**Kick-off: compact locking air cylinder, 32 mm bore, 30 mm stroke**

Our customers supply machine builders, who put small cylinders into lifts and clamping stations. They want a compact double-acting air cylinder with a rod lock, so that a raised load does not fall back when the air fails.

**Duty**
- Air 0.2 to 1.0 MPa, filtered, not oiled. Rod speed up to 500 mm/s.
- Payload 20 kg along the rod. Tell customers what speed each load allows.
- The lock holds 403 N, static, against the rod going in, anywhere in the stroke. Outward motion may stay free.
- It frees at 0.2 MPa and locks below 0.05 MPa. A setter must be able to free it by hand, and keep it free, without air.
- Indoors, 5 to 60 °C, with workshop dust.

**Fit**
- Body at most 50 mm wide and 60 mm high without air fittings, and 105 mm between mounting faces. Mass at most 1.0 kg.
- Four M6 mounting threads on a 34 mm square at each end, for screws set to 5 N m.
- Two G1/8 drive ports, and 6 mm tube to the lock, all on one side.
- M14 x 1.5 male rod end for customers' own tooling. As delivered, the unit must touch the work at least 100 mm ahead of the front mounting face with the rod in, through a 25 mm hole in a plate 50 mm ahead of that face.
- Customers' position switches trip at 3 mT. They are 4 mm round types beside the ports, and rail types with a 6 mm foot on the other three sides.

**Business**
- 3,000 a year, at a factory cost of 70 euros.
- We machine and assemble cylinders. New tooling may cost 30,000 euros in all. One person assembles each unit at a bench with a hand press.

---

**What the loads come to**

The piston area is π/4 × 32² = 804 mm², so 0.5 MPa gives 402 N. A 20 kg load weighs 196 N. If 70 % of the thrust is usable, lifting it takes 0.35 MPa. The lock's 403 N is about twice the payload's weight.

The end of the stroke is the hard case. The rod, piston and reach piece weigh about 0.4 kg. At 500 mm/s the full load would bring ½ × 20.4 × 0.5² = 2.6 J.

**Decisions**

1. **Grip the rod with a tilting ring.**
   - A pin that drops into a notch holds at one position only. Two spring-loaded shoes at a friction of 0.1 need 403 / 0.1 = 4 kN of total normal force. Releasing that at 0.2 MPa takes 20,000 mm² of piston, or 160 mm diameter.
   - A ring that tips on an off-centre pivot lets the load make the grip. The pivot is 15 mm below the rod's axis, and the ring touches the rod at two points 1.7 mm apart along it. It holds itself from a friction of about 1.7 / (2 × 15) = 0.057.
   - Pushing the rod out loosens the ring, so outward motion stays free.

2. **Put the lock ahead of the piston.** Behind it, a tail rod would need 30 mm more length for the stroke, and 95 mm would become 125 mm against the limit of 105 mm.

3. **Make the ring its own release piston.** A separate piston adds a turned piece, seals and length, and the cost aim speaks against it.
   - With a seal on its rim and one on the rod, the ring offers π/4 × (35² − 16²) = 761 mm², or 152 N at 0.2 MPa.
   - The spring gives 95 N and I allow 30 N for seal drag, so about 25 N is left to free the lock. At 0.05 MPa the air gives 38 N and the spring wins.
   - Released, the ring stands square against the chamber floor.

4. **Give the grip rounded edges and hard surfaces.**
   - With the spring's 95 N added, each contact carries up to (403 + 95) × 15 / 1.7 = 4.4 kN. Sharp edges would dent the rod, so the bore is a 1.2 mm land between two 3 mm radii.
   - I estimate 2.1 GPa there, where steel at 55 HRC bears about 3. Ring and rod are C45, induction hardened where they touch.
   - The pivot is hardened 42CrMo4 and bears on a bought hardened washer.

5. **Use a 16 mm rod.** The seals must pass over the M14 rod end, so the rod has to be thicker than 14 mm. It is ground to 15.93 mm and chromed to 15.97 mm, which leaves 0.03 mm of play in the ring. A bronze bush in the nose guides it, so the ring does not have to.

6. **Stop the stroke on urethane.**
   - Air cushions need a spear at each end. At some 10 mm each they would bring the length to 115 mm.
   - A bumper standing 1 mm proud at each end takes 0.29 J, with a blow estimated at 2.2 kN at 1 MPa. That would allow 1.8 kg at 500 mm/s, or 20 kg throttled to 165 mm/s; with the moving parts, each is 0.28 J.

7. **Split the body in two.**
   - The tube is 63 mm long and the lock body 32 mm. Between them they clamp a turned collar, which carries the front bumper, two rod seals and the pivot's washer. A one-piece body would need a retaining ring deep inside.
   - The rear closure goes down the bore onto a lip, and air presses it there. It needs no screws.

8. **Extrude two profiles.**
   - The tube has round switch grooves beside the port rib and switch rails on the other three sides. Used for the lock body, that section would leave 19.7 − 19.25 = 0.45 mm of wall at the collar's seat. The lock body's own section leaves 2.75 mm.
   - A die-cast lock body would take too much of the tooling money.

9. **Share the corners.** A 45 mm square around a 32 mm bore has one place per corner for a screw, and the 34 mm mounting square claims it. Each fastener is therefore a steel sleeve with an M6 thread inside and an M5 shank behind, which screws into the tube. The front four are the tie rods. A mounting screw at 5 N m pulls 5 / (0.2 × 0.006) = 4.2 kN, and the shank's proof load is 11.8 kN.

10. **Reach the work with a screwed-on bar.** A longer rod would deny customers the M14 end near the body. The bar is 20 mm across and 97 mm long, locked by a thin nut. With the rod out, the nut ends 45 mm ahead of the front face, 5 mm short of the plate. A blackened steel band is pressed on the tip.

11. **Free the lock through a window.** An M3 bolt through the top of the lock body screws into the ring and levers it forward. An M3 x 10 pan-head screw, its head against the window's rear wall, keeps it free. A steel cover closes the window.

**Making 3,000 a year**

- Tube and lock body: 6063-T6, extruded, sawn, machined and hard anodised. The tube's bore is honed.
- Closure, collar and piston: 6061-T6, turned.
- Rod and ring: C45, turned, hardened and ground. Threads and flats are cut while soft.
- Pivot and tip band: 42CrMo4, turned. Reach bar: C45, turned.
- Tie rods and sleeve nuts: 23MnB4, cold formed to class 10.9. At 24,000 a year, forming beats cutting 8 mm bar down to 5 mm.
- Bumpers: TPU, moulded, one shape for both ends.
- Cover: 304 strip, stamped.
- Brake spring: 2 mm wire, 25.2 mm across, ends ground.
- Bought: nitrile seals and scraper, bush, thrust washer, guide pin, ring magnet, acetal wear ring, nut, cover screw with its spring washer, and the M5 elbow for 6 mm tube. There are no cables; the customer brings switches, valves and hoses.

**Assembly, with the rod end up from step 2 on**

1. Fit gasket and bumper to the closure, pass it down the bore and press it into the lip. Screw in the four sleeve nuts.
2. Put the O-ring on the rod's pilot, screw the rod into the piston, fit the wear ring, magnet and seal, and lower them into the greased bore.
3. Lower the collar with its seals, bumper and washer over the rod.
4. Fit the pivot and both seals to the lock ring, and slide it down the rod, square, until the pivot rests on the washer. Add the spring.
5. Press the bush and guide pin into the lock body and fit the scraper. Press the body down against 95 N with the hand press; the guide pin finds the ring's notch.
6. Drive the four tie rods crosswise to 3 N m, with thread lock.
7. Fit cover, elbow, nut and reach bar. Test for leaks, release pressure and holding force.

For service, take off the bar and nut, then the tie rods. Everything inside comes out at the front.

**Check against the brief**

The model that follows still lacks the ring's narrower land, and the data sheet lacks the valve circuit asked for below; both hold up the release.

- Bore and stroke: met, 32 mm and 30.5 mm of travel between bumpers.
- 500 mm/s with up to 1.8 kg, and 20 kg at up to 165 mm/s from 0.35 MPa, which lifting it takes: not shown yet. Either brings 0.28 J to a bumper reckoned to take 0.29 J, so the bumper has to be tested, warm and cold, and enlarged or the speeds cut if it falls short. 20 kg is missed at the 0.2 MPa end of the supply. That end needs 196 / (0.7 × 0.2) = 1,400 mm² of piston, a 42 mm bore, so I ask the buyer: may 20 kg be tied to 0.35 MPa? Full speed and full load are not met together, and the data sheet must say so and give the speed for each load.
- Holding 403 N: missed until the ring's land is narrower, and then to be tested. With pivot friction I estimate that the ring holds itself from a friction of 0.061 new and 0.079 worn, so oil on the rod is a risk. It holds static loads and is no brake for a moving one. The land in the ring's bore must be narrower than 1.2 mm, so that less friction suffices; its width has to be worked out against the higher contact pressure and the ring's greater tilt, and tested on a greased rod with a worn ring, which gains least. At 0.6 mm a worn ring would still need a friction of about 0.07, and would tilt 3.3° instead of 2.4°. That puts the M3 bolt 0.5 mm into the window's rear wall, so the window has to be worked out with the land.
- Raised load staying up when the air fails: missed where the air fails slowly, as the lock can stay free at a pressure that no longer carries 20 kg. The valve circuit asked for below has to prevent this.
- Freeing at 0.2 MPa and locking below 0.05 MPa: with no load on the ring, the forces allow both, by about 25 N each. To be tested.
- Freeing by hand, and keeping free: met once the load is propped. The screw's 6 mm head has 0.3 mm of room behind it, 38 mm above the pivot, so the ring can tip 0.45°; it grips from 1.2°.
- Air at 1.0 MPa: met. The 2.1 mm wall between the collar's seat and the tie holes carries 38.5 / (2 × 2.1) = 9 MPa, where 6063-T6 yields at about 170, and the tie rods' 4 × 3 kN outweighs the air's 1.2 kN.
- Unoiled air: the sliding seals are greased for it; how long the grease lasts has to be tested.
- Body: met, 45 mm wide, 52.7 mm high over the cover screw, 95 mm between faces.
- Mass: met, under 0.9 kg.
- Mounting threads, ports, tube and rod end: met. Each end has four M6 threads on a 34 mm square, whose shanks carry 4.2 of 11.8 kN at 5 N m. Both G1/8 ports and the 6 mm elbow are on top, and the rod ends in M14 x 1.5.
- Reach: met, 111.5 mm with the rod in. The bar clears the 25 mm hole by 2.5 mm all round.
- Switches: both types fit, the 4 mm one in a 4.3 mm groove and the 6 mm foot in a 6.2 mm slot. I estimate 5.6 mT in the round grooves and 3.5 mT at the rails, which is close to 3. To be tested.
- Dust and temperature: to be tested. The scraper and the cover, which has no seal, are there to keep dust out, and nitrile and urethane suit 5 to 60 °C.
- Cost and tooling: not costed; both have to be worked out against 70 and 30,000 euros before release. The ring that serves as piston, the extrusions, the screwless closure and the shared bumper serve them.
- Bench assembly by one person: met by the order above.

Three limits go to the customer. A load on the rod keeps the ring gripped: its 196 N and the spring's 95 N outweigh the 152 N of release air at 0.2 MPa, so rear-port air must carry the load before the lock is freed. Front-port air at 0.5 MPa adds 302 N to a 196 N load, which is more than the lock holds, so the lock must be freed before that port is fed. A wrong order can drop the load, as 0.5 MPa frees even a loaded ring with 380 N. So can slowly failing air: at 0.15 MPa the piston carries only 121 N, yet 114 N keeps the ring free against the spring. The data sheet must give the customer a circuit of interlocked valves that feeds the lock only while the rear port carries the load, and the front port only while the lock is free; it has to be worked out, and tried with slowly failing air. Side loads need an outside guide, because the tip stands far ahead of the bush.

design.py (build123d, millimetres) builds the pieces and their assembly, and ends with product, the parts list, where each made piece names the folder of its shop programs. Its other words: bodies: what moves as one, the first standing still; joins: how the copies of a body hold; joints: a tree, each at 0 in the pose drawn; after: joints that move first; holds_by: the pair that keeps a setting, or hand, or load; flexible: thin and springy; stops: copies that meet at the end of a range; springs: their two ends; order: each copy with the way it comes from, and how far; show: about six seconds of the product at work; stands: false if it is held, hung or bolted down; mounted: what a wall, door or bench holds; yearly: how many are made in a year; spec: the ratings, loads, sizes and flows of such a product; drives: what moves each axis; tools: tool points with their payload. Part 1 of 2:

FILE: design.py
"""Compact double-acting air cylinder with a one-way rod lock: 32 mm bore, 30 mm stroke.

Pieces on the cylinder's axis are built along +Z (toward the rod end) with +Y up (toward the ports).
Turned contours are lists of (diameter, z); grooves are (root diameter, z of the rear flank, width).
"""
import math

from build123d import *


BORE = 32
STROKE = 30
OVERTRAVEL = 0.5  # the middle of the stroke's tolerance, +1/0
TRAVEL = STROKE + OVERTRAVEL
ROD = 16
EDGE = 0.2  # broken edge
LEAD = 0.5  # lead-in for seals and spigots
RAMP_ANGLE = 30  # lead-in for sliding seals
RAMP = math.tan(math.radians(RAMP_ANGLE))
SPIGOT_PLAY = 0.1  # off the diameter of a spigot, with room for the anodising
PRESS = 0.04  # interference of a press fit
ON_BASE = (Align.CENTER, Align.CENTER, Align.MIN)

# Section that the tube and the lock body share
SIDE = 45
HALF = SIDE / 2
TOP = 27  # axis to the port face
CORNER_CIRCLE = 60
MOUNT_PITCH = 34
TIE_HOLE, TIE_CORE = 5.3, 4.2  # clearance and tapping hole for M5
NUT_SEAT = 8.2
PROFILE_R = 0.3

# Cylinder tube
TUBE_L = 63
PORT_RIB = 14
PORT_RIB_FOOT = 14.7
SWITCH_GROOVE_D = 4.3  # takes a 4 mm round-groove switch
SWITCH_GROOVE_MOUTH = 3.2
SWITCH_GROOVE_PITCH = 20.4
SWITCH_GROOVE_Y = 19.6
RELIEF_DEPTH = 2.8
RELIEF_FLOOR = 22.8
RAIL_W = 8.2  # switch rail on both sides and underneath
RAIL_H = 2.7
RAIL_SLOT = 6.2
RAIL_MOUTH = 4.6
RAIL_LIP = 1
REAR_RECESS_D, REAR_RECESS_DEPTH = 31, 1
LIP_D, LIP_T = REAR_RECESS_D - 2 * LEAD, 2  # machined shoulder on which the air and the piston press the closure
CLOSURE_T, CLOSURE_LAND = 5.5, 1.7
PORT_Z = (7.5, TUBE_L - 10.5)
PORT_D, PORT_PITCH, PORT_CORE = 9.728, 0.907, 8.8  # G1/8, ISO 228
PORT_FULL_THREAD, TAP_LEAD = 7.4, 1.4  # ISO 16030, cut by a bottoming tap
PORT_THREAD_DEPTH = PORT_FULL_THREAD + TAP_LEAD
PORT_DEPTH = 10.2  # with room under the tap
PORT_MOUTH = 10.5
PORT_PASSAGE = 3

# O-ring glands for 1.5 mm cord
CORD = 1.5
GLAND_W = 2
GLAND_DEPTH = 1.2

# U-ring rod seals and crowned outside seals
ROD_SEAL_D, ROD_SEAL_L, ROD_GROOVE_W = 20, 3, 3.4
CROWN_SEAL_W, CROWN_GROOVE_W = 2.1, 2.4
SEAL_SQUEEZE, PISTON_SQUEEZE, RING_SQUEEZE = 0.3, 0.4, 0.2  # every sliding seal is fitted with grade 2 lithium grease

# Urethane bumpers, snapped into the closure and the collar; each takes 0.29 J, a blow of 2.2 kN at 1 MPa
BUMPER_D, BUMPER_BORE, BUMPER_PROUD = 24, 18, 1
BUMPER_SEAT_DEPTH = 1.5
BUMPER_BEAD_D, BUMPER_BEAD_T = 24.8, 0.8
BUMPER_PLAY = 0.1
BUMPER_SLOTS, BUMPER_SLOT_W, BUMPER_SLOT_DEPTH = 4, 2, 0.7  # let the air onto the whole piston while it rests on a bumper

# Piston
PISTON_Y = REAR_RECESS_DEPTH + CLOSURE_T + BUMPER_PROUD
PISTON_L = 14.5
PISTON_D = 31.6
AIR_STEP_D = 28  # lets the port's air reach the piston's face
PISTON_STEP = 1
PISTON_SEAL_GROOVE = (26, 2.2, CROWN_GROOVE_W)
MAGNET_GROOVE = (20, 5.7, 4.1)
WEAR_GROOVE = (29, MAGNET_GROOVE[1] + MAGNET_GROOVE[2], 3.1)  # the wear ring lies against the magnet
MAGNET_D, MAGNET_W, MAGNET_GAP = 31.5, 4, 0.5
WEAR_RING_D = 31.92
WEAR_RING_GAP = 1.5
BAND_W = 3  # wear ring
PILOT_D, PILOT_L = 12, 4.6
PISTON_THREAD, PISTON_PITCH = 8, 1  # M8 x 1, drawn up against the rod's shoulder with thread lock

# Intermediate collar
COLLAR_Y = PISTON_Y + PISTON_L + TRAVEL + BUMPER_PROUD
COLLAR_SPIGOT_L = TUBE_L - COLLAR_Y
COLLAR_STEP = 1.5
FLANGE_D, FLANGE_SEAT_DEPTH, FLANGE_LEAD = 38.5, 4.5, 0.4
FLANGE_NIP = 0.02  # the tie rods clamp the flange between the tube and a ledge of 127 mm2 in the lock body
FLANGE_T = FLANGE_SEAT_DEPTH + FLANGE_NIP
FLANGE_LAND = 1.8  # solid metal between the gland and the ledge
THRUST_D, THRUST_BORE, THRUST_T = 35, 20, 1  # AS 2035 hardened thrust washer, on which the pivot bears
THRUST_PILOT_L = 0.8
COLLAR_FACE = COLLAR_SPIGOT_L + FLANGE_T
COLLAR_L = COLLAR_FACE + THRUST_PILOT_L
ROD_CLEAR = 16.5

# Lock body
LOCK_L = 32
LOCK_RIB = 26.6
LOCK_RIB_R = 0.7
LOCK_RELIEF_DEPTH, LOCK_RELIEF_FLOOR = 0.5, 28  # on both sides and underneath
FACE_GROOVE_D, NOSE_D, FACE_GROOVE_DEPTH = 32, 24, 1
NOSE_MOUTH = 18
CHAMBER_D, CHAMBER_DEPTH = 35, 27.2
THROAT_D, THROAT_Z = 35.8, 7.2  # wider than the ring's free seal, which passes the release passage untouched
CHAMBER_Z = THROAT_Z + (THROAT_D - CHAMBER_D) / 2 / RAMP
WELL_D, WELL_Z = 34.6, 16.5  # beyond the seal's track the chamber stays as milled
BOSS_D, BOSS_Z = 20.6, 18  # carries the bush and centres the spring
BUSH_D, BUSH_L = 18, 10  # the seat is 18 H7, and is plugged for anodising
BUSH_BORE = 16.05  # 16.03 once pressed in, 0.06 over the chromed rod
SCRAPER_GROOVE = (20, 28.8, 2.2)
RELEASE_X, RELEASE_Z = -7.1, 4.6
RELEASE_D, RELEASE_PITCH, RELEASE_CORE = 5, 0.8, 4.2  # M5 port
RELEASE_THREAD_DEPTH, RELEASE_DEPTH = 5, 6.5
RELEASE_PASSAGE, RELEASE_PASSAGE_Z = 1.5, 5.9  # opens into the throat, ahead of the ledge
# An M3 bolt, put through the window into the ring, levers the lock free; the 6 mm head of an M3 x 10 pan-head screw,
# lying against the window's rear wall, keeps it free without air.
WINDOW_D, WINDOW_MOUTH, WINDOW_Z = 6.6, 7.8, 18
WINDOW_X = -0.7  # away from the cover's screw, so that the bolt passes the cover when this is swung aside
COVER_THREAD_DEPTH, COVER_HOLE_DEPTH = 5, 6
PIN_D, PIN_L, PIN_WALL, PIN_SLIT = 2.5, 6, 0.5, 0.3  # ISO 8752 spring pin, which keeps the lock ring upright
PIN_R, PIN_HOLE_DEPTH = 14.8, 2.8

# Lock ring and pivot
PIVOT_R = 15  # below the rod's axis
PIVOT_D, PIVOT_L, PIVOT_HOLE_DEPTH = 2.5, 2.5, 2.8
PIVOT_PLAY = 0.08  # for retaining compound; the head carries the load
PIVOT_HEAD_D, PIVOT_HEAD_H, PIVOT_CROWN = 4, 2.3, 16
RING_Z = FLANGE_T + THRUST_T + PIVOT_HEAD_H
RING_FLOAT = 0.3  # lets the ring stand square on the chamber's floor at any tolerance
RING_L = CHAMBER_DEPTH - RING_Z - RING_FLOAT
RING_D, SKIRT_D, RING_LEAD = 34.2, 32.6, 0.3  # room to tilt 4 degrees in the chamber
RING_SEAL_GROOVE = (31, 3.7, CROWN_GROOVE_W)
RING_ROD_GROOVE = (ROD_SEAL_D, 1, ROD_GROOVE_W)
RING_CLEAR = 17
# The ring's bore is a 16 H6 land between two ground radii, which touch the chromed rod 1.7 apart. With the pivot's own friction it
# locks itself from a friction of 0.061 (0.079 when worn to 0.07 of play), and with the spring holds 403 N from 0.053 (0.068).
# At 403 N the radii press with 2.1 GPa, where the hardened ring and rod bear 3.
GRIP_L, GRIP_R, GRIP_RUN_OUT = 1.2, 3, 1
BORE_Z = RING_ROD_GROOVE[1] + ROD_GROOVE_W
GRIP_Z = BORE_Z + GRIP_RUN_OUT
GRIP_MOUTH = ROD + 2 * (GRIP_R - math.sqrt(GRIP_R**2 - GRIP_RUN_OUT**2))
POCKET_D = 26.4
POCKET_Z = GRIP_Z + GRIP_L + GRIP_RUN_OUT
SKIRT_Z = POCKET_Z + 0.8
NOTCH_W, NOTCH_DEPTH, NOTCH_LEAD = 3, 4, 0.8  # flared, to find the guide pin
BOLT_D, BOLT_CORE = 3, 2.5  # M3 thread for the bolt that frees the lock by hand
HEEL_Y, HEEL_RELIEF = -6, 0.6  # the skirt's lower edge stays clear of the floor as wear adds to the tilt

# Brake spring: 95 N, against 152 N from 0.2 MPa and 38 N from 0.05 MPa behind the ring.
# Its ends are closed and ground square: it is solid at 8, and works between 11.5 and 12.4
SPRING_D, SPRING_WIRE, SPRING_COILS, SPRING_FREE = 25.2, 2, 2, 26.3
SPRING_L = CHAMBER_DEPTH - RING_Z - POCKET_Z

# Piston rod
ROD_D = 15.93  # as ground; 20 um of hard chrome bring it to 16 f7
ROD_Y = PISTON_Y + 0.2
ROD_OUT = 28.5
ROD_L = TUBE_L + LOCK_L + ROD_OUT - ROD_Y
ROD_SHOULDER = PISTON_Y + PISTON_L - ROD_Y
ROD_THREAD, ROD_PITCH, ROD_END_L = 14, 1.5, 23.5  # M14 x 1.5 rod end
ROD_RELIEF_D, ROD_RELIEF_W = 11.8, 3
ROD_LEAD_L = 1  # eases the seals onto the rod
PISTON_RELIEF_D, PISTON_RELIEF_W = 6.6, 1.5
PILOT_PLAY = 0.04
CENTRE_DEPTH, CENTRE_ANGLE = 3, 60  # centre hole in the rod end
FLATS, FLATS_L = 14, 3.2  # each runs out in a ramp, which the seals' lips climb at assembly
ROD_TURN = 15  # the rod is not keyed
# The tilt at which both radii of the ring's bore meet the ground rod; on its chrome the ring grips at half of this
GRIP_TILT = round(math.degrees(math.acos((ROD_D + 2 * GRIP_R) / math.hypot(ROD + 2 * GRIP_R, GRIP_L)) - math.atan2(GRIP_L, ROD + 2 * GRIP_R)), 2)

# Rod nut, extension and tip band
NUT_AF, NUT_T, NUT_Y = 22, 8, 101.5
EXTENSION_D, EXTENSION_L = 20, 97
EXTENSION_Y = NUT_Y + NUT_T
EXTENSION_THREAD_DEPTH, EXTENSION_HOLE_DEPTH = 16.5, 20
TIP_D, TIP_L, TIP_CHAMFER = 16, 6.3, 1.8

# Tie rods (front) and sleeve nuts (rear), class 10.9: a sleeve with the M6 mounting thread, on an M5 shank that screws into the tube.
# Both are set to 3 N m with thread lock, which puts 130 MPa on their seats. A mounting screw (5 N m, 10 at most) eases that seat
# and pulls on the tube's thread, which bears 20 kN; the shank's proof load is 11.8 kN.
SLEEVE_D = 8
SLEEVE_L = 16
SOCKET_AF, SOCKET_PLAY, SOCKET_DEPTH = 6, 0.04, 3
SOCKET_MOUTH = 6.8
MOUNT_D, MOUNT_PITCH_THREAD, MOUNT_CORE = 6, 1, 5  # M6 mounting thread
MOUNT_DEPTH, MOUNT_HOLE_DEPTH = 11.5, 13.2
SLEEVE_SUNK_REAR, SLEEVE_SUNK_FRONT = 1.2, 0.3
TIE_D, TIE_PITCH, TIE_SHANK = 5, 0.8, 4.48
TIE_L, TIE_THREAD_L = 46, 16
STUD_L, STUD_THREAD_L = 31, 13.5  # the sleeve nut with its shank
NECK_DEPTH = 2  # clears the sleeve nut's neck
REAR_SEAT_DEPTH = SLEEVE_SUNK_REAR + SLEEVE_L
REAR_TAP_DEPTH = SLEEVE_SUNK_REAR + STUD_L + 3 * TIE_PITCH
FRONT_TAP_DEPTH = SLEEVE_SUNK_FRONT + TIE_L - LOCK_L + 3 * TIE_PITCH
REAR_SOCKET_TURNS, FRONT_SOCKET_TURNS = (10, 20, 45, 20), (0, 30, 5, 30)  # as tightened

# Dust cover and its screw
COVER_W, COVER_PITCH, COVER_T = 11, 6.5, 0.5
COVER_HOLE = 2.7
DIMPLE_D, DIMPLE_H = 4.8, 0.7
SCREW_D, SCREW_PITCH, SCREW_CORE = 2.5, 0.45, 2.05  # M2.5
SCREW_L, SCREW_HEAD_D, SCREW_HEAD_H = 5, 5, 2.1
WASHER_D, WASHER_BORE, WASHER_T, WASHER_GAP = 4.8, 2.6, 0.6, 0.4

# Push-in elbow, M5 to 6 mm tube
ELBOW_TURN, ELBOW_HEX_TURN = 21, 3
ELBOW_WASHER_D, ELBOW_WASHER_T = 7.4, 0.7
ELBOW_AF, ELBOW_CORNERS, ELBOW_HEX = 7, 7.9, (1.6, 7.2)
ELBOW_THREAD_L, ELBOW_STUD_H, ELBOW_PASSAGE = 3.3, 8.5, 2.5
ELBOW_NECK_D, ELBOW_AXIS_H = 6.6, 14
ELBOW_STEP_D, ELBOW_STEP_W, ELBOW_STEP_X = 9, 7.4, 1.2
ELBOW_BARREL_D, ELBOW_BARREL = 10.4, (3.3, 12.2)
ELBOW_RIB_T, ELBOW_RIB_R = 1.6, 2
ELBOW_GUIDE_D, ELBOW_GUIDE_L = 9.2, 4
ELBOW_SLEEVE_D, ELBOW_BUTTON_D, ELBOW_BUTTON = 7.4, 9.7, (14.2, 15.5)
ELBOW_TUBE = 6.1
ELBOW_SWIVEL_D, ELBOW_SWIVEL_L, ELBOW_BARB, ELBOW_BARB_L = 4, 2.6, 0.4, 0.8
ELBOW_SWIVEL = [(ELBOW_SWIVEL_D, 0), (ELBOW_SWIVEL_D, ELBOW_SWIVEL_L - ELBOW_BARB_L),
                (ELBOW_SWIVEL_D + 2 * ELBOW_BARB, ELBOW_SWIVEL_L - ELBOW_BARB_L), (ELBOW_SWIVEL_D, ELBOW_SWIVEL_L)]

# Grooves
CLOSURE_SHOULDER = LIP_T - REAR_RECESS_DEPTH
CLOSURE_GLAND = (BORE - 2 * GLAND_DEPTH, CLOSURE_SHOULDER + CLOSURE_LAND, GLAND_W)
CLOSURE_BEAD_GROOVE = (BUMPER_BEAD_D, CLOSURE_T - BUMPER_SEAT_DEPTH, BUMPER_BEAD_T)
COLLAR_GLANDS = [(BORE - 2 * GLAND_DEPTH, COLLAR_SPIGOT_L / 2, GLAND_W),
                 (FLANGE_D - 2 * GLAND_DEPTH, COLLAR_FACE - FLANGE_LAND - GLAND_W, GLAND_W)]
COLLAR_BEAD_GROOVE = (BUMPER_BEAD_D, BUMPER_SEAT_DEPTH - BUMPER_BEAD_T, BUMPER_BEAD_T)
COLLAR_ROD_GROOVES = [(ROD_SEAL_D, 3, ROD_GROOVE_W), (ROD_SEAL_D, COLLAR_FACE - 1.5 - ROD_GROOVE_W, ROD_GROOVE_W)]
PILOT_Z = ROD_SHOULDER - PILOT_L + EDGE
ROD_END_Z = ROD_L - ROD_END_L
PILOT_GLAND = (PILOT_D - 2 * GLAND_DEPTH, PILOT_Z + 1.1, GLAND_W)
PISTON_RELIEF = (PISTON_RELIEF_D, PILOT_Z - PISTON_RELIEF_W, PISTON_RELIEF_W)
ROD_RELIEF = (ROD_RELIEF_D, ROD_END_Z, ROD_RELIEF_W)


def step(d, z0, z1, rear=0.0, front=0.0):
    """One diameter of a contour from z0 to z1, chamfered at either end; a bore's chamfers are negative."""
    start = [(d - 2 * rear, z0), (d, z0 + abs(rear))] if rear else [(d, z0)]
    end = [(d, z1 - abs(front)), (d - 2 * front, z1)] if front else [(d, z1)]
    return start + end


CLOSURE_OUTSIDE = (step(LIP_D + PRESS, 0, CLOSURE_SHOULDER, rear=EDGE)
                   + step(BORE - SPIGOT_PLAY, CLOSURE_SHOULDER, CLOSURE_T, EDGE / 2, EDGE))
CLOSURE_INSIDE = step(BUMPER_D, CLOSURE_T - BUMPER_SEAT_DEPTH, CLOSURE_T, front=-EDGE)
PISTON_OUTSIDE = step(AIR_STEP_D, 0, PISTON_STEP, rear=EDGE) + step(PISTON_D, PISTON_STEP, PISTON_L, EDGE, LEAD)
PISTON_INSIDE = step(PISTON_THREAD, 0, PISTON_L - PILOT_L, rear=-EDGE) + step(PILOT_D, PISTON_L - PILOT_L, PISTON_L, front=-LEAD)
COLLAR_OUTSIDE = (step(AIR_STEP_D, 0, COLLAR_STEP, rear=EDGE) + step(BORE - SPIGOT_PLAY, COLLAR_STEP, COLLAR_SPIGOT_L, rear=LEAD)
                  + step(FLANGE_D - SPIGOT_PLAY, COLLAR_SPIGOT_L, COLLAR_FACE, EDGE, EDGE)
                  + step(THRUST_BORE - SPIGOT_PLAY, COLLAR_FACE, COLLAR_L, front=EDGE))
COLLAR_INSIDE = step(BUMPER_D, 0, BUMPER_SEAT_DEPTH, rear=-EDGE) + step(ROD_CLEAR, BUMPER_SEAT_DEPTH, COLLAR_L, -LEAD, -EDGE)
RING_OUTSIDE = step(RING_D, 0, SKIRT_Z, RING_LEAD, (RING_D - SKIRT_D) / 2) + step(SKIRT_D, SKIRT_Z, RING_L, front=RING_LEAD)[1:]
RING_BACK = step(RING_CLEAR, 0, BORE_Z, rear=-EDGE)
RING_POCKET = step(POCKET_D, POCKET_Z, RING_L, front=-LEAD)
ROD_OUTSIDE = (step(PISTON_THREAD, 0, PILOT_Z, rear=0.7) + step(PILOT_D - PILOT_PLAY, PILOT_Z, ROD_SHOULDER, rear=EDGE)
               + step(ROD_D, ROD_SHOULDER, ROD_END_Z - ROD_LEAD_L, rear=EDGE)
               + [(ROD_D - 2 * ROD_LEAD_L * RAMP, ROD_END_Z)]
               + step(ROD_THREAD, ROD_END_Z, ROD_L, front=1))
EXTENSION_OUTSIDE = step(EXTENSION_D, 0, EXTENSION_L - TIP_L, rear=LEAD) + step(TIP_D + PRESS, EXTENSION_L - TIP_L, EXTENSION_L, front=EDGE)
BAND_OUTSIDE = step(EXTENSION_D, 0, TIP_L, front=TIP_CHAMFER)
BAND_INSIDE = step(TIP_D, 0, TIP_L, rear=-LEAD)
SLEEVE_OUTSIDE = step(SLEEVE_D, 0, SLEEVE_L, EDGE, EDGE) + [(TIE_SHANK + 2 * EDGE, SLEEVE_L), (TIE_SHANK, SLEEVE_L + EDGE)]


def section(points):
    """A closed half section through (diameter, z) points."""
    with BuildSketch(Plane.XZ) as half:
        Polygon(*[(d / 2, z) for d, z in points], align=None)
    return half.sketch


def contour(points):
    """The half section between a turned contour and the axis."""
    return section([(0, points[0][1]), *points, (0, points[-1][1])])


def groove(root, z, width, open_to):
    """The half section of a groove, from its root to the diameter that it opens to."""
    return section([(root, z), (open_to, z), (open_to, z + width), (root, z + width)])


def hexagon(across_flats):
    with BuildSketch() as outline:
        RegularPolygon(across_flats / 2, 6, major_radius=False)
    return outline.sketch


def drill_point(d, angle=140):
    return d / 2 / math.tan(math.radians(angle / 2))


def port_plane(x, z):
    """On the port face, looking out of it."""
    return Plane((x, TOP, z), x_dir=(1, 0, 0), z_dir=(0, 1, 0))


def body_square(relief_depth, relief_floor, hole):
    """The square with cut corners and tie holes, relieved on both sides and underneath."""
    with BuildSketch() as square:
        Rectangle(SIDE, SIDE)
        Circle(CORNER_CIRCLE / 2, mode=Mode.INTERSECT)
        with PolarLocations(HALF - relief_depth / 2, 3, start_angle=180, angular_range=270):
            Trapezoid(relief_floor + 2 * relief_depth, relief_depth, 45, rotation=90, mode=Mode.SUBTRACT)
        with GridLocations(MOUNT_PITCH, MOUNT_PITCH, 2, 2):
            Circle(hole / 2, mode=Mode.SUBTRACT)
    return square.sketch


def tube_profile():
    floor = HALF - RELIEF_DEPTH
    with BuildSketch() as profile:
        add(body_square(RELIEF_DEPTH, RELIEF_FLOOR, TIE_CORE))
        Polygon((PORT_RIB_FOOT / 2, HALF), (PORT_RIB / 2, TOP), (-PORT_RIB / 2, TOP), (-PORT_RIB_FOOT / 2, HALF), align=None)
        with PolarLocations(floor, 3, start_angle=180, angular_range=270):
            Rectangle(RAIL_H, RAIL_W, align=(Align.MIN, Align.CENTER))
            Rectangle(RAIL_H - RAIL_LIP, RAIL_SLOT, align=(Align.MIN, Align.CENTER), mode=Mode.SUBTRACT)
            Rectangle(RAIL_H, RAIL_MOUTH, align=(Align.MIN, Align.CENTER), mode=Mode.SUBTRACT)
        with Locations(*[(side * SWITCH_GROOVE_PITCH / 2, SWITCH_GROOVE_Y) for side in (-1, 1)]):
            Circle(SWITCH_GROOVE_D / 2, mode=Mode.SUBTRACT)
            Rectangle(SWITCH_GROOVE_MOUTH, HALF - SWITCH_GROOVE_Y, align=(Align.CENTER, Align.MIN), mode=Mode.SUBTRACT)
        fillet(profile.face().outer_wire().vertices(), PROFILE_R)
    return profile.sketch


def lock_profile():
    with BuildSketch() as profile:
        add(body_square(LOCK_RELIEF_DEPTH, LOCK_RELIEF_FLOOR, TIE_HOLE))
        with Locations((0, HALF)):
            Rectangle(LOCK_RIB, TOP - HALF, align=(Align.CENTER, Align.MIN))
        fillet([v for v in profile.vertices() if abs(v.Y - HALF) < 0.01 and abs(v.X) < LOCK_RIB / 2 + 0.01], LOCK_RIB_R)
        fillet(profile.vertices().group_by(Axis.Y)[-1], PROFILE_R)
    return profile.sketch


def make_cylinder_tube():
    """Extruded barrel, bored from the front down to the lip that keeps the closure in."""
    with BuildPart() as tube:
        extrude(tube_profile(), TUBE_L)
        revolve(contour(step(LIP_D, 0, LIP_T, rear=-LEAD) + step(BORE, LIP_T, TUBE_L - LEAD / RAMP) + [(BORE + 2 * LEAD, TUBE_L)]),
                Axis.Z, mode=Mode.SUBTRACT)
        with Locations(Plane.XY.reverse()), GridLocations(MOUNT_PITCH, MOUNT_PITCH, 2, 2):
            CounterSinkHole(NUT_SEAT / 2, NUT_SEAT / 2 + EDGE, REAR_SEAT_DEPTH, 90)
            Hole(TIE_HOLE / 2, REAR_SEAT_DEPTH + NECK_DEPTH)
            Hole(TIE_D / 2, REAR_TAP_DEPTH)
        with Locations((0, 0, TUBE_L)), GridLocations(MOUNT_PITCH, MOUNT_PITCH, 2, 2):
            CounterSinkHole(TIE_D / 2, TIE_D / 2 + EDGE, FRONT_TAP_DEPTH, 90)
        with Locations(*[port_plane(0, z) for z in PORT_Z]):
            CounterSinkHole(PORT_D / 2, PORT_MOUTH / 2, PORT_THREAD_DEPTH, 90)
            Hole(PORT_CORE / 2, PORT_DEPTH)
            Hole(PORT_PASSAGE / 2, TOP)
    return tube.part


def make_rear_closure():
    """Goes down the bore; its spigot is pressed into the lip, and its shoulder bears on it."""
    with BuildPart() as closure:
        revolve(contour(CLOSURE_OUTSIDE), Axis.Z)
        revolve(contour(CLOSURE_INSIDE), Axis.Z, mode=Mode.SUBTRACT)
        revolve(groove(*CLOSURE_GLAND, BORE), Axis.Z, mode=Mode.SUBTRACT)
        revolve(groove(*CLOSURE_BEAD_GROOVE, BUMPER_BORE), Axis.Z, mode=Mode.SUBTRACT)
    return closure.part


def make_lock_body():
    """Extruded housing of the lock, bored from the rear; its nose guides the rod."""
    bush_end = BOSS_Z + BUSH_L
    into_chamber = TOP - (CHAMBER_D + BOSS_D) / 4
    with BuildPart() as body:
        extrude(lock_profile(), LOCK_L)
        ends = body.faces().filter_by(Axis.Z)
        chamfer([edge for end in ends for edge in end.outer_wire().edges()], EDGE)
        revolve(contour(step(FLANGE_D, 0, FLANGE_SEAT_DEPTH, rear=-FLANGE_LEAD) + step(THROAT_D, FLANGE_SEAT_DEPTH, THROAT_Z)
                        + step(CHAMBER_D, CHAMBER_Z, WELL_Z) + step(WELL_D, WELL_Z, CHAMBER_DEPTH)), Axis.Z, mode=Mode.SUBTRACT)
        revolve(contour(step(BOSS_D, BOSS_Z, CHAMBER_DEPTH, rear=EDGE)), Axis.Z)
        revolve(contour(step(BUSH_D, BOSS_Z, bush_end, rear=-EDGE) + step(ROD_CLEAR, bush_end, SCRAPER_GROOVE[1])
                        + step(NOSE_MOUTH, SCRAPER_GROOVE[1], LOCK_L, front=-EDGE)), Axis.Z, mode=Mode.SUBTRACT)
        revolve(groove(*SCRAPER_GROOVE, ROD_CLEAR), Axis.Z, mode=Mode.SUBTRACT)
        revolve(section(step(NOSE_D, LOCK_L - FACE_GROOVE_DEPTH, LOCK_L, front=EDGE)
                        + step(FACE_GROOVE_D, LOCK_L - FACE_GROOVE_DEPTH, LOCK_L)[::-1]), Axis.Z, mode=Mode.SUBTRACT)
        with Locations((0, 0, LOCK_L)), GridLocations(MOUNT_PITCH, MOUNT_PITCH, 2, 2):
            CounterSinkHole(NUT_SEAT / 2, NUT_SEAT / 2 + EDGE, SLEEVE_SUNK_FRONT + SLEEVE_L, 90)
        with Locations((0, -PIN_R, CHAMBER_DEPTH)):
            Cylinder(PIN_D / 2, PIN_HOLE_DEPTH, align=ON_BASE, mode=Mode.SUBTRACT)
        with Locations(port_plane(RELEASE_X, RELEASE_Z)):
            CounterSinkHole(RELEASE_D / 2, RELEASE_D / 2 + EDGE, RELEASE_THREAD_DEPTH, 90)
            Hole(RELEASE_CORE / 2, RELEASE_DEPTH)
        with Locations(port_plane(RELEASE_X, RELEASE_PASSAGE_Z)):
            Hole(RELEASE_PASSAGE / 2, into_chamber)
        with Locations(port_plane(WINDOW_X, WINDOW_Z)):
            CounterSinkHole(WINDOW_D / 2, WINDOW_MOUTH / 2, into_chamber, 90)
        with Locations(port_plane(COVER_PITCH, WINDOW_Z)):
            CounterSinkHole(SCREW_D / 2, SCREW_D / 2 + EDGE, COVER_THREAD_DEPTH, 90)
            Hole(SCREW_CORE / 2, COVER_HOLE_DEPTH)
    return body.part


def make_intermediate_collar():
    """Parts the cylinder from the release chamber, and carries the pivot's thrust washer."""
    with BuildPart() as collar:
        revolve(contour(COLLAR_OUTSIDE), Axis.Z)
        revolve(contour(COLLAR_INSIDE), Axis.Z, mode=Mode.SUBTRACT)
        for gland in COLLAR_GLANDS:
            revolve(groove(*gland, FLANGE_D), Axis.Z, mode=Mode.SUBTRACT)
        for inner in (COLLAR_BEAD_GROOVE, *COLLAR_ROD_GROOVES):
            revolve(groove(*inner, ROD), Axis.Z, mode=Mode.SUBTRACT)
    return collar.part


def make_lock_ring():
    """Grips the rod with the two radii of its bore when tilted, and is its own release piston."""
    with BuildPart() as ring:
        revolve(contour(RING_OUTSIDE), Axis.Z)
        revolve(contour(RING_BACK), Axis.Z, mode=Mode.SUBTRACT)
        revolve(contour(RING_POCKET), Axis.Z, mode=Mode.SUBTRACT)
        with BuildSketch(Plane.XZ):
            with BuildLine():
                land = Line((ROD / 2, GRIP_Z), (ROD / 2, GRIP_Z + GRIP_L))
                rear = TangentArc(land @ 0, (GRIP_MOUTH / 2, BORE_Z), tangent=(0, -1))
                front = TangentArc(land @ 1, (GRIP_MOUTH / 2, POCKET_Z), tangent=(0, 1))
                Polyline(front @ 1, (0, POCKET_Z), (0, BORE_Z), rear @ 1)
            make_face()
        revolve(axis=Axis.Z, mode=Mode.SUBTRACT)
        revolve(groove(*RING_SEAL_GROOVE, CHAMBER_D), Axis.Z, mode=Mode.SUBTRACT)
        revolve(groove(*RING_ROD_GROOVE, ROD), Axis.Z, mode=Mode.SUBTRACT)
        with Locations(Plane((0, -PIVOT_R, 0), z_dir=(0, 0, -1))):
            CounterSinkHole(PIVOT_D / 2, PIVOT_D / 2 + EDGE, PIVOT_HOLE_DEPTH, 90)
        with Locations(port_plane(WINDOW_X, WINDOW_Z - RING_Z)):
            Hole(BOLT_D / 2, TOP)
        with BuildSketch(Plane.XZ):
            flank = [(d / 2, z) for d, z in step(NOTCH_W, RING_L - NOTCH_DEPTH, RING_L - HEEL_RELIEF, front=-NOTCH_LEAD)]
            Polygon(*flank, *[(-x, z) for x, z in flank[::-1]], align=None)
        extrude(amount=RING_D, dir=(0, -1, 0), mode=Mode.SUBTRACT)
        with Locations((0, HEEL_Y, RING_L)):
            Box(RING_D, RING_D, 2 * HEEL_RELIEF, align=(Align.CENTER, Align.MAX, Align.CENTER), mode=Mode.SUBTRACT)
    return ring.part


def make_pivot():
    """Crowned stud at the lock ring's lower edge; z = 0 is under its head."""
    sag = PIVOT_CROWN - math.sqrt(PIVOT_CROWN**2 - (PIVOT_HEAD_D / 2) ** 2)
    with BuildPart() as pivot:
        with BuildSketch(Plane.XZ):
            with BuildLine():
                shank = [(d / 2, z) for d, z in step(PIVOT_D - PIVOT_PLAY, 0, PIVOT_L, front=EDGE)]
                Polyline((PIVOT_HEAD_D / 2, sag - PIVOT_HEAD_H), (PIVOT_HEAD_D / 2, 0), *shank, (0, PIVOT_L), (0, -PIVOT_HEAD_H))
                TangentArc((0, -PIVOT_HEAD_H), (PIVOT_HEAD_D / 2, sag - PIVOT_HEAD_H), tangent=(1, 0))
            make_face()
        revolve(axis=Axis.Z)
    return pivot.part


def make_piston():
    with BuildPart() as piston:
        revolve(contour(PISTON_OUTSIDE), Axis.Z)
        revolve(contour(PISTON_INSIDE), Axis.Z, mode=Mode.SUBTRACT)
        for outer in (PISTON_SEAL_GROOVE, MAGNET_GROOVE, WEAR_GROOVE):
            revolve(groove(*outer, BORE), Axis.Z, mode=Mode.SUBTRACT)
    return piston.part


def make_piston_rod():
    with BuildPart() as rod:
        revolve(contour(ROD_OUTSIDE), Axis.Z)
        for outer in (PISTON_RELIEF, PILOT_GLAND, ROD_RELIEF):
            revolve(groove(*outer, ROD), Axis.Z, mode=Mode.SUBTRACT)
        revolve(section([(0, ROD_L), (0, ROD_L - CENTRE_DEPTH), (2 * CENTRE_DEPTH * math.tan(math.radians(CENTRE_ANGLE / 2)), ROD_L)]), Axis.Z, mode=Mode.SUBTRACT)
        foot, rise = ROD_END_Z - FLATS_L, (ROD - FLATS) / 2
        with BuildSketch(Plane.YZ):
            Polygon((FLATS / 2, ROD_END_Z), (FLATS / 2, foot), (ROD / 2, foot - rise / RAMP), (ROD / 2, ROD_END_Z), align=None)
            mirror(about=Plane.YZ)
        extrude(amount=ROD, both=True, mode=Mode.SUBTRACT)
    return rod.part


def make_extension():
    core = ROD_THREAD - ROD_PITCH
    with BuildPart() as extension:
        revolve(contour(EXTENSION_OUTSIDE), Axis.Z)
        revolve(section([(0, 0), *step(ROD_THREAD, 0, EXTENSION_THREAD_DEPTH, rear=-LEAD), *step(core, EXTENSION_THREAD_DEPTH, EXTENSION_HOLE_DEPTH),
                         (0, EXTENSION_HOLE_DEPTH + drill_point(core))]), Axis.Z, mode=Mode.SUBTRACT)
    return extension.part


def make_tip_band():
    with BuildPart() as band:
        revolve(section(BAND_OUTSIDE + BAND_INSIDE[::-1]), Axis.Z)
    return band.part


def sleeve_bolt(length, threaded):
    """z = 0 is the socket end: hexagon socket and M6 for the user's screw, then the M5 shank."""
    with BuildPart() as bolt:
        revolve(contour(SLEEVE_OUTSIDE + [(TIE_SHANK, length - threaded)] + step(TIE_D, length - threaded, length, front=LEAD)), Axis.Z)
        revolve(contour(step(MOUNT_D, 0, MOUNT_DEPTH, rear=(MOUNT_D - SOCKET_MOUTH) / 2) + step(MOUNT_CORE, MOUNT_DEPTH, MOUNT_HOLE_DEPTH)),
                Axis.Z, mode=Mode.SUBTRACT)
        extrude(hexagon(SOCKET_AF + SOCKET_PLAY), SOCKET_DEPTH, mode=Mode.SUBTRACT)
    return bolt.part


def make_tie_rod():
    """Draws the lock body onto the tube, and carries a front mounting thread."""
    return sleeve_bolt(TIE_L, TIE_THREAD_L)


def make_sleeve_nut():
    """Carries a rear mounting thread."""
    return sleeve_bolt(STUD_L, STUD_THREAD_L)


def make_dust_cover():
    """z = 0 is the underside; the dimple drops into the window and keeps the cover from turning."""
    foot = DIMPLE_D + 2 * DIMPLE_H
    with BuildPart() as cover:
        with BuildSketch():
            with Locations((-COVER_PITCH / 2, 0)):
                SlotCenterToCenter(COVER_PITCH, COVER_W)
            with Locations((-COVER_PITCH, 0)):
                Circle(COVER_HOLE / 2, mode=Mode.SUBTRACT)
        extrude(amount=COVER_T)
        revolve(contour([(DIMPLE_D, -DIMPLE_H), (foot, 0)]), Axis.Z)
        revolve(contour([(DIMPLE_D, COVER_T - DIMPLE_H), (foot, COVER_T)]), Axis.Z, mode=Mode.SUBTRACT)
    return cover.part


def make_bumper():
    """z = 0 is the floor of its recess."""
    height = BUMPER_SEAT_DEPTH + BUMPER_PROUD
    bead = BUMPER_BEAD_T - BUMPER_PLAY / 2
    with BuildPart() as bumper:
        revolve(section(step(BUMPER_BEAD_D - BUMPER_PLAY, 0, bead) + step(BUMPER_D - BUMPER_PLAY, bead, height, front=LEAD)
                        + step(BUMPER_BORE, 0, height, front=-LEAD)[::-1]), Axis.Z)
        with Locations((0, 0, height)), PolarLocations((BUMPER_D + BUMPER_BORE) / 4, BUMPER_SLOTS, start_angle=45):
            Box(BUMPER_D - BUMPER_BORE, BUMPER_SLOT_W, 2 * BUMPER_SLOT_DEPTH, mode=Mode.SUBTRACT)
    return bumper.part


def sleeve(outside, bore, length, gap=0.0):
    """A plain ring on z = 0, split if it has a gap."""
    with BuildPart() as ring:
        with BuildSketch():
            Circle(outside / 2)
            Circle(bore / 2, mode=Mode.SUBTRACT)
            if gap:
                Rectangle(gap, outside, align=(Align.CENTER, Align.MIN), mode=Mode.SUBTRACT)
        extrude(amount=length)
    return ring.part


def make_brake_spring():
    return sleeve(SPRING_D, SPRING_D - 2 * SPRING_WIRE, SPRING_L)


# Bought parts

def make_magnet():
    return sleeve(MAGNET_D, MAGNET_GROOVE[0], MAGNET_W, MAGNET_GAP)


def make_wear_ring():
    return sleeve(WEAR_RING_D, WEAR_GROOVE[0], BAND_W, WEAR_RING_GAP)


def make_rod_bush():
    with BuildPart() as bush:
        revolve(section(step(BUSH_D + PRESS, 0, BUSH_L, EDGE, EDGE) + step(BUSH_BORE, 0, BUSH_L, -EDGE, -EDGE)[::-1]), Axis.Z)
    return bush.part


def make_thrust_washer():
    return sleeve(THRUST_D, THRUST_BORE, THRUST_T)


def make_spring_washer():
    return sleeve(WASHER_D, WASHER_BORE, WASHER_T, WASHER_GAP)


def o_ring_bore(gland):
    return math.floor(2 * gland[0]) / 2


def make_o_ring(gland):
    with BuildPart() as ring:
        Torus((o_ring_bore(gland) + CORD) / 2, CORD / 2)
    return ring.part


def make_rod_seal():
    """U-ring, drawn free: heel on z = 0, lips toward +Z."""
    lip, fork, middle = 1.2, 0.6 * ROD_SEAL_L, (ROD + ROD_SEAL_D) / 2
    inner, outer = ROD - 2 * SEAL_SQUEEZE, ROD_SEAL_D + SEAL_SQUEEZE
    with BuildPart() as seal:
        revolve(section([(ROD, 0), (ROD_SEAL_D, 0), (ROD_SEAL_D, fork), (outer, ROD_SEAL_L), (outer - lip, ROD_SEAL_L), (middle, fork),
                         (inner + lip, ROD_SEAL_L), (inner, ROD_SEAL_L), (ROD, fork)]), Axis.Z)
    return seal.part


def crown_seal(root, bore, squeeze):
    """Narrow seal with a broad foot and a round crown, drawn free, its middle plane at z = 0."""
    foot, crown = 0.9, 1.4
    height = (bore - root) / 2 + squeeze
    with BuildPart() as seal:
        with BuildSketch(Plane.XZ):
            with Locations((root / 2, 0)):
                Rectangle(foot, CROWN_SEAL_W, align=(Align.MIN, Align.CENTER))
                Rectangle(height - crown / 2, crown, align=(Align.MIN, Align.CENTER))
            with Locations((root / 2 + height - crown / 2, 0)):
                Circle(crown / 2)
        revolve(axis=Axis.Z)
    return seal.part


def make_piston_seal():
    return crown_seal(PISTON_SEAL_GROOVE[0], BORE, PISTON_SQUEEZE)


def make_lock_ring_seal():
    return crown_seal(RING_SEAL_GROOVE[0], CHAMBER_D, RING_SQUEEZE)


def make_scraper():
    """Wiper ring: its foot fills the groove, and its lip reaches the nose's face."""
    root, z, width = SCRAPER_GROOVE
    foot, tip, throat = width - 0.1, LOCK_L - z, ROD + 1
    with BuildPart() as scraper:
        revolve(section([(throat, 0), (root, 0), (root, foot), (NOSE_MOUTH, foot), (NOSE_MOUTH - 2 * EDGE, tip),
                         (ROD - SEAL_SQUEEZE, tip), (throat, foot / 2)]), Axis.Z)
    return scraper.part


def make_rod_nut():
    corners = NUT_AF / math.cos(math.radians(30)) + 0.1
    face = NUT_AF - 1
    drop = (corners - face) / 2 * math.tan(math.radians(30))
    with BuildPart() as nut:
        extrude(hexagon(NUT_AF), NUT_T)
        revolve(section([(face, 0), (corners, drop), (corners, NUT_T - drop), (face, NUT_T), *step(ROD_THREAD, 0, NUT_T, -LEAD, -LEAD)[::-1]]),
                Axis.Z, mode=Mode.INTERSECT)
    return nut.part


def make_cover_screw():
    """ISO 7045 pan head with a cross recess."""
    crown, point = 1.2, 0.3
    recess_r, recess_tip, recess_floor, wing = 1.3, 0.35, 0.6, 0.5
    with BuildPart() as screw:
        Cylinder(SCREW_HEAD_D / 2, SCREW_HEAD_H, align=ON_BASE)
        fillet(screw.edges().sort_by(Axis.Z)[-1], crown)
        revolve(contour(step(SCREW_D, -SCREW_L, 0, rear=point)), Axis.Z)
        for turn in (0, 90):
            with BuildSketch(Plane.XZ.rotated((0, 0, turn))):
                Polygon((-recess_r, SCREW_HEAD_H), (-recess_tip, recess_floor), (recess_tip, recess_floor), (recess_r, SCREW_HEAD_H), align=None)
            extrude(amount=wing / 2, both=True, mode=Mode.SUBTRACT)
    return screw.part


def make_guide_pin():
    """Drawn as closed up by its hole."""
    with BuildPart() as pin:
        add(sleeve(PIN_D, PIN_D - 2 * PIN_WALL, PIN_L, PIN_SLIT))
        revolve(contour(step(PIN_D, 0, PIN_L, EDGE, EDGE)), Axis.Z, mode=Mode.INTERSECT)
    return pin.part


def make_elbow_washer():
    return sleeve(ELBOW_WASHER_D, RELEASE_D, ELBOW_WASHER_T)


def make_elbow_stud():
    """z = 0 is the port face."""
    shank = ELBOW_AF - 0.1
    with BuildPart() as stud:
        extrude(hexagon(ELBOW_AF).moved(Pos(0, 0, ELBOW_HEX[0])), ELBOW_HEX[1] - ELBOW_HEX[0])
        revolve(contour(step(ELBOW_CORNERS, *ELBOW_HEX, 0.4, 0.4)), Axis.Z, mode=Mode.INTERSECT)
        revolve(contour(step(RELEASE_D, -ELBOW_THREAD_L, ELBOW_WASHER_T, rear=LEAD) + step(shank, ELBOW_WASHER_T, ELBOW_STUD_H)), Axis.Z)
        revolve(Pos(0, 0, ELBOW_STUD_H) * contour(ELBOW_SWIVEL), Axis.Z)
        Hole(ELBOW_PASSAGE / 2)
    return stud.part


def make_elbow_body():
    """The tube's axis is Z, and the stud's axis is Y."""
    neck = ELBOW_AXIS_H - ELBOW_STUD_H
    start, end = ELBOW_BARREL
    grip = end - ELBOW_GUIDE_L
    room = grip - 2 * ELBOW_BARB_L
    with BuildPart() as body:
        revolve(contour(step(ELBOW_STEP_D, ELBOW_STEP_X, start)), Axis.Z)
        Box(ELBOW_STEP_W, ELBOW_BARREL_D, 2 * end, mode=Mode.INTERSECT)
        revolve(contour(step(ELBOW_BARREL_D, start, end, 0.3, EDGE)), Axis.Z)
        Sphere(ELBOW_NECK_D / 2, rotation=(0, 0, 45))
        Cylinder(ELBOW_NECK_D / 2, start, align=ON_BASE)
        Cylinder(ELBOW_NECK_D / 2, neck, rotation=(90, 0, 0), align=ON_BASE)
        with BuildSketch(Plane.ZY) as rib:
            with Locations((-ELBOW_NECK_D / 2 - 0.05, 0)):
                Rectangle(ELBOW_NECK_D / 2 + start, ELBOW_STEP_D / 2 - 0.1, align=(Align.MIN, Align.MIN))
            fillet(rib.vertices().group_by(Axis.X)[0].sort_by(Axis.Y)[-1], ELBOW_RIB_R)
        extrude(amount=ELBOW_RIB_T / 2, both=True)
        revolve(contour(step(ELBOW_PASSAGE + 1, -ELBOW_PASSAGE / 2 - LEAD, ELBOW_STEP_X + LEAD) + step(ELBOW_TUBE, ELBOW_STEP_X + LEAD, room)
                        + step(ELBOW_SLEEVE_D + 2 * ELBOW_BARB, room, grip) + step(ELBOW_GUIDE_D, grip, end)), Axis.Z, mode=Mode.SUBTRACT)
        revolve(Pos(0, -neck, 0) * Rot(-90, 0, 0) * contour(ELBOW_SWIVEL), Axis.Y, mode=Mode.SUBTRACT)
        Cylinder(ELBOW_PASSAGE / 2, neck, rotation=(90, 0, 0), align=ON_BASE, mode=Mode.SUBTRACT)
    return body.part


def make_elbow_grip_ring():
    return sleeve(ELBOW_GUIDE_D, ELBOW_SLEEVE_D, ELBOW_GUIDE_L)


def make_elbow_button():
    inner = ELBOW_BARREL[1] - ELBOW_GUIDE_L
    with BuildPart() as button:
        revolve(section(step(ELBOW_SLEEVE_D + 2 * ELBOW_BARB, inner - ELBOW_BARB_L, inner, rear=ELBOW_BARB) + step(ELBOW_SLEEVE_D, inner, ELBOW_BUTTON[0])
                        + step(ELBOW_BUTTON_D, *ELBOW_BUTTON, EDGE, EDGE)
                        + step(ELBOW_TUBE, inner - ELBOW_BARB_L, ELBOW_BUTTON[1], front=-LEAD)[::-1]), Axis.Z)
    return button.part


AXIS_Z = HALF
FRONT = TUBE_L + LOCK_L
RING_Y = TUBE_L + RING_Z
HINGE = (0, RING_Y + GRIP_Z + GRIP_L / 2, AXIS_Z - PIVOT_R)
TIP_Y = EXTENSION_Y + EXTENSION_L
CORNERS = [(x * MOUNT_PITCH / 2, y * MOUNT_PITCH / 2) for y in (1, -1) for x in (1, -1)]
BACKWARD = Rot(0, 180, 0)


def on_axis(y):
    return Plane((0, y, AXIS_Z), x_dir=(-1, 0, 0), z_dir=(0, 1, 0)).location


def on_ring(z):
    """On the lock ring, which stands tilted and grips the rod."""
    return Pos(*HINGE) * Rot(GRIP_TILT, 0, 0) * Pos(*HINGE).inverse() * on_axis(RING_Y + z)


def on_rod(y):
    return on_axis(y) * Rot(0, 0, -ROD_TURN)


def middle(cut):
    return cut[1] + cut[2] / 2

if __name__ == "__main__":
    bumper, rod_seal, tie_rod, sleeve_nut = make_bumper(), make_rod_seal(), make_tie_rod(), make_sleeve_nut()
    cover_at = Pos(0, TUBE_L + WINDOW_Z, AXIS_Z + TOP)
    stud_at = Pos(-RELEASE_X, TUBE_L + RELEASE_Z, AXIS_Z + TOP)
    elbow_at = stud_at * Rot(0, 0, ELBOW_TURN) * Plane.YZ.location * Pos(0, ELBOW_AXIS_H, 0)
    assembly = Compound(children=[
        on_axis(0) * make_cylinder_tube(),  # Cylinder tube-1
        on_axis(REAR_RECESS_DEPTH) * make_rear_closure(),  # Rear closure-1
        on_axis(REAR_RECESS_DEPTH + middle(CLOSURE_GLAND)) * make_o_ring(CLOSURE_GLAND),  # Closure gasket-1
        on_axis(REAR_RECESS_DEPTH + CLOSURE_T - BUMPER_SEAT_DEPTH) * bumper,  # Bumper-1
        on_axis(PISTON_Y) * make_piston(),  # Piston-1
        on_axis(PISTON_Y + middle(PISTON_SEAL_GROOVE)) * make_piston_seal(),  # Piston seal-1
        on_axis(PISTON_Y + middle(MAGNET_GROOVE) - MAGNET_W / 2) * make_magnet(),  # Magnet-1
        on_axis(PISTON_Y + middle(WEAR_GROOVE) - BAND_W / 2) * Rot(0, 0, 90) * make_wear_ring(),  # Wear ring-1
        on_rod(ROD_Y) * make_piston_rod(),  # Piston rod-1
        on_axis(ROD_Y + middle(PILOT_GLAND)) * make_o_ring(PILOT_GLAND),  # Piston gasket-1
        on_axis(COLLAR_Y) * make_intermediate_collar(),  # Intermediate collar-1
        on_axis(COLLAR_Y + BUMPER_SEAT_DEPTH) * BACKWARD * bumper,  # Bumper-2
        on_axis(COLLAR_Y + middle(COLLAR_GLANDS[0])) * make_o_ring(COLLAR_GLANDS[0]),  # Tube gasket-1
        on_axis(COLLAR_Y + middle(COLLAR_GLANDS[1])) * make_o_ring(COLLAR_GLANDS[1]),  # Lock gasket-1
        on_axis(COLLAR_Y + COLLAR_ROD_GROOVES[0][1] + ROD_GROOVE_W) * BACKWARD * rod_seal,  # Rod seal-1
        on_axis(COLLAR_Y + COLLAR_ROD_GROOVES[1][1]) * rod_seal,  # Rod seal-2
        on_axis(COLLAR_Y + COLLAR_FACE) * make_thrust_washer(),  # Thrust washer-1
        on_ring(0) * make_lock_ring(),  # Lock ring-1
        on_ring(0) * Pos(0, -PIVOT_R, 0) * make_pivot(),  # Pivot-1
        on_ring(middle(RING_SEAL_GROOVE)) * make_lock_ring_seal(),  # Lock ring seal-1
        on_ring(RING_ROD_GROOVE[1] + ROD_GROOVE_W) * BACKWARD * rod_seal,  # Rod seal-3
        on_axis(RING_Y + POCKET_Z) * make_brake_spring(),  # Brake spring-1
        on_axis(TUBE_L) * make_lock_body(),  # Lock body-1
        on_axis(TUBE_L + BOSS_Z) * make_rod_bush(),  # Rod bush-1
        on_axis(TUBE_L + SCRAPER_GROOVE[1]) * make_scraper(),  # Scraper-1
        on_axis(TUBE_L + CHAMBER_DEPTH + PIN_HOLE_DEPTH - PIN_L) * Pos(0, -PIN_R, 0) * make_guide_pin(),  # Guide pin-1
        *[on_axis(SLEEVE_SUNK_REAR) * Pos(*corner) * Rot(0, 0, turn) * sleeve_nut for corner, turn in zip(CORNERS, REAR_SOCKET_TURNS)],  # Sleeve nut
        *[on_axis(FRONT - SLEEVE_SUNK_FRONT) * Pos(*corner) * Rot(0, 0, turn) * BACKWARD * tie_rod for corner, turn in zip(CORNERS, FRONT_SOCKET_TURNS)],  # Tie rod
        cover_at * make_dust_cover(),  # Dust cover-1
        cover_at * Pos(-COVER_PITCH, 0, COVER_T) * make_spring_washer(),  # Spring washer-1
        cover_at * Pos(-COVER_PITCH, 0, COVER_T + WASHER_T) * make_cover_screw(),  # Cover screw-1
        stud_at * make_elbow_washer(),  # Elbow washer-1
        stud_at * Rot(0, 0, ELBOW_HEX_TURN) * make_elbow_stud(),  # Elbow stud-1
        elbow_at * make_elbow_body(),  # Elbow body-1
        elbow_at * Pos(0, 0, ELBOW_BARREL[1] - ELBOW_GUIDE_L) * make_elbow_grip_ring(),  # Elbow grip ring-1
        elbow_at * make_elbow_button(),  # Elbow button-1
        on_rod(NUT_Y) * make_rod_nut(),  # Rod nut-1
        on_rod(EXTENSION_Y) * make_extension(),  # Extension-1
        on_rod(TIP_Y - TIP_L) * make_tip_band(),  # Tip band-1
    ])


def thread(male, d, pitch, start, end):
    """A thread between two points, or two heights on the piece's axis."""
    start, end = ([0, 0, p] if isinstance(p, (int, float)) else list(p) for p in (start, end))
    return {"male": male, "d": d, "pitch": pitch, "from": start, "to": end}


def o_ring(gland):
    return {"bought": f"ORING {o_ring_bore(gland):g}x{CORD}", "material": "rubber NBR", "finish": "black rubber"}


def nitrile(name, grams):
    return {"bought": name, "material": "rubber NBR", "finish": "black rubber", "grams": grams}


def put(copies, way, travel):
    return {"put": copies if isinstance(copies, list) else [copies], "from": way, "travel": travel}


def four(name):
    return [f"{name}-{i + 1}" for i in range(len(CORNERS))]


def sleeve_threads(length, threaded):
    return [thread(False, MOUNT_D, MOUNT_PITCH_THREAD, SOCKET_DEPTH, MOUNT_DEPTH), thread(True, TIE_D, TIE_PITCH, length - threaded, length)]


ELBOW = "push-in swivel elbow M5 for 6 mm tube, 1 MPa, with sealing washer (KQ2L06-M5)"
ANODISED = "#cfccc4 satin anodised aluminium"
FROM_FRONT, FROM_REAR, FROM_ABOVE = [0, 1, 0], [0, -1, 0], [0, 0, 1]
PUSH_AREA = math.pi / 4 * BORE**2
RELEASE_AREA = math.pi / 4 * (CHAMBER_D**2 - ROD**2)
RATED_MPA, MOST_MPA, HOLDING_FORCE = 0.5, 1.0, 403
RELEASE_MPA = 0.2
SEAL_DRAG = 30  # newtons, of the lock ring's two greased seals; the release air overcomes this and the spring
ELBOW_MOUTH = [-RELEASE_X + ELBOW_BARREL[1] * math.cos(math.radians(ELBOW_TURN)),
               TUBE_L + RELEASE_Z + ELBOW_BARREL[1] * math.sin(math.radians(ELBOW_TURN)), AXIS_Z + TOP + ELBOW_AXIS_H]

product = {
    "name": "Compact air cylinder with one-way rod lock, 32 x 30",
    "yearly": 3000,
    "pieces": {
        "Cylinder tube": {"folder": "cylinder_tube", "material": "aluminium 6063-T6", "finish": ANODISED,
                          "threads": [thread(False, TIE_D, TIE_PITCH, (*corner, start), (*corner, end)) for corner in CORNERS
                                      for start, end in ((REAR_SEAT_DEPTH + NECK_DEPTH, REAR_TAP_DEPTH), (TUBE_L, TUBE_L - FRONT_TAP_DEPTH))]},
        "Rear closure": {"folder": "rear_closure", "material": "aluminium 6061-T6", "finish": ANODISED},
        "Lock body": {"folder": "lock_body", "material": "aluminium 6063-T6", "finish": ANODISED},
        "Intermediate collar": {"folder": "intermediate_collar", "material": "aluminium 6061-T6", "finish": ANODISED},
        "Piston": {"folder": "piston", "material": "aluminium 6061-T6", "finish": "aluminium",
                   "threads": [thread(False, PISTON_THREAD, PISTON_PITCH, 0, PISTON_L - PILOT_L)]},
        "Piston rod": {"folder": "piston_rod", "material": "steel C45", "finish": "chrome",
                       "threads": [thread(True, PISTON_THREAD, PISTON_PITCH, 0, PISTON_RELIEF[1]),
                                   thread(True, ROD_THREAD, ROD_PITCH, ROD_END_Z + ROD_RELIEF_W, ROD_L)]},
        "Lock ring": {"folder": "lock_ring", "material": "steel C45", "finish": "blackened steel"},
        "Pivot": {"folder": "pivot", "material": "alloy steel 42CrMo4", "finish": "blackened steel"},
        "Brake spring": {"folder": "brake_spring", "material": "spring steel", "finish": "zinc steel"},
        "Bumper": {"folder": "bumper", "material": "TPU", "finish": "#d8c890 plastic"},
        "Tie rod": {"folder": "tie_rod", "material": "bolt steel 23MnB4", "finish": "blackened steel", "threads": sleeve_threads(TIE_L, TIE_THREAD_L)},
        "Sleeve nut": {"folder": "sleeve_nut", "material": "bolt steel 23MnB4", "finish": "blackened steel", "threads": sleeve_threads(STUD_L, STUD_THREAD_L)},
        "Dust cover": {"folder": "dust_cover", "material": "stainless steel 304", "finish": "stainless steel"},
        "Extension": {"folder": "extension", "material": "steel C45", "finish": "polished steel",
                      "threads": [thread(False, ROD_THREAD, ROD_PITCH, 0, EXTENSION_THREAD_DEPTH)]},
        "Tip band": {"folder": "tip_band", "material": "alloy steel 42CrMo4", "finish": "blackened steel"},
        "Closure gasket": o_ring(CLOSURE_GLAND),
        "Piston gasket": o_ring(PILOT_GLAND),
        "Tube gasket": o_ring(COLLAR_GLANDS[0]),
        "Lock gasket": o_ring(COLLAR_GLANDS[1]),
        "Piston seal": nitrile("NBR double-acting pneumatic piston seal 32x26x2.1", 0.6),
        "Lock ring seal": nitrile("NBR double-acting pneumatic piston seal 35x31x2.1, low friction, greased", 0.5),
        "Rod seal": nitrile("NBR U-ring pneumatic rod seal 16x20x3", 0.4),
        "Scraper": nitrile("NBR wiper ring 16x20x2.2/3.2", 0.3),
        "Magnet": nitrile("split rubber-bonded anisotropic ferrite ring magnet 31.5x20x4, Br 0.24 T, magnetised axially", 6.7),
        "Wear ring": {"bought": "split acetal piston guide ring 32x29x3", "material": "acetal (POM)", "finish": "white plastic", "grams": 0.6, "flexible": True},
        "Rod bush": {"bought": "wrapped bronze plain bush 16x18x10", "material": "phosphor bronze", "finish": "bronze", "grams": 4.7},
        "Thrust washer": {"bought": "hardened thrust washer AS 2035, 20x35x1", "material": "bearing steel 100Cr6", "finish": "polished steel", "grams": 5},
        "Guide pin": {"bought": "slotted spring pin 2.5x6, ISO 8752", "material": "spring steel", "finish": "blackened steel", "grams": 0.14},
        "Cover screw": {"bought": "ISO7045 M2.5x5", "finish": "zinc steel"},
        "Spring washer": {"bought": "split spring washer M2.5, JIS B1251", "material": "spring steel", "finish": "zinc steel", "grams": 0.06},
        "Rod nut": {"bought": "JIS B1181 thin hexagon nut M14x1.5, 22 across flats", "material": "mild steel S235", "finish": "zinc steel", "grams": 17,
                    "threads": [thread(False, ROD_THREAD, ROD_PITCH, 0, NUT_T)]},
        "Elbow washer": {"bought": ELBOW, "material": "rubber NBR", "finish": "black rubber", "grams": 0.1},
        "Elbow stud": {"bought": ELBOW, "material": "brass C360", "finish": "brass", "grams": 2.6,
                       "threads": [thread(True, RELEASE_D, RELEASE_PITCH, 0, -ELBOW_THREAD_L)]},
        "Elbow body": {"bought": ELBOW, "material": "PBT-GF30", "finish": "#eee9e2 plastic", "grams": 1},
        "Elbow grip ring": {"bought": ELBOW, "material": "stainless steel 304", "finish": "stainless steel", "grams": 0.4},
        "Elbow button": {"bought": ELBOW, "material": "acetal (POM)", "finish": "#e2e2d2 plastic", "grams": 0.2},
    },
    "bodies": {
        "frame": ["Cylinder tube-1", "Lock body-1"],
        "rod": ["Piston rod-1", "Piston-1", "Piston gasket-1", "Piston seal-1", "Magnet-1", "Wear ring-1", "Rod nut-1", "Extension-1", "Tip band-1"],
        "lock ring": ["Lock ring-1", "Pivot-1", "Lock ring seal-1", "Rod seal-3"],
    },
    "joins": [
        ["Rear closure-1", "Cylinder tube-1", "press"],
        ["Bumper-1", "Rear closure-1", "snap"],
        ["Bumper-2", "Intermediate collar-1", "snap"],
        ["Pivot-1", "Lock ring-1", "glue"],  # retaining compound
        ["Thrust washer-1", "Intermediate collar-1", "glue"],  # retaining compound
        *[[copy, "Cylinder tube-1", "glue"] for copy in four("Tie rod") + four("Sleeve nut")],  # thread lock
        ["Rod bush-1", "Lock body-1", "press"],
        ["Guide pin-1", "Lock body-1", "press"],
        ["Tip band-1", "Extension-1", "press"],
        ["Elbow grip ring-1", "Elbow body-1", "press"],
    ],
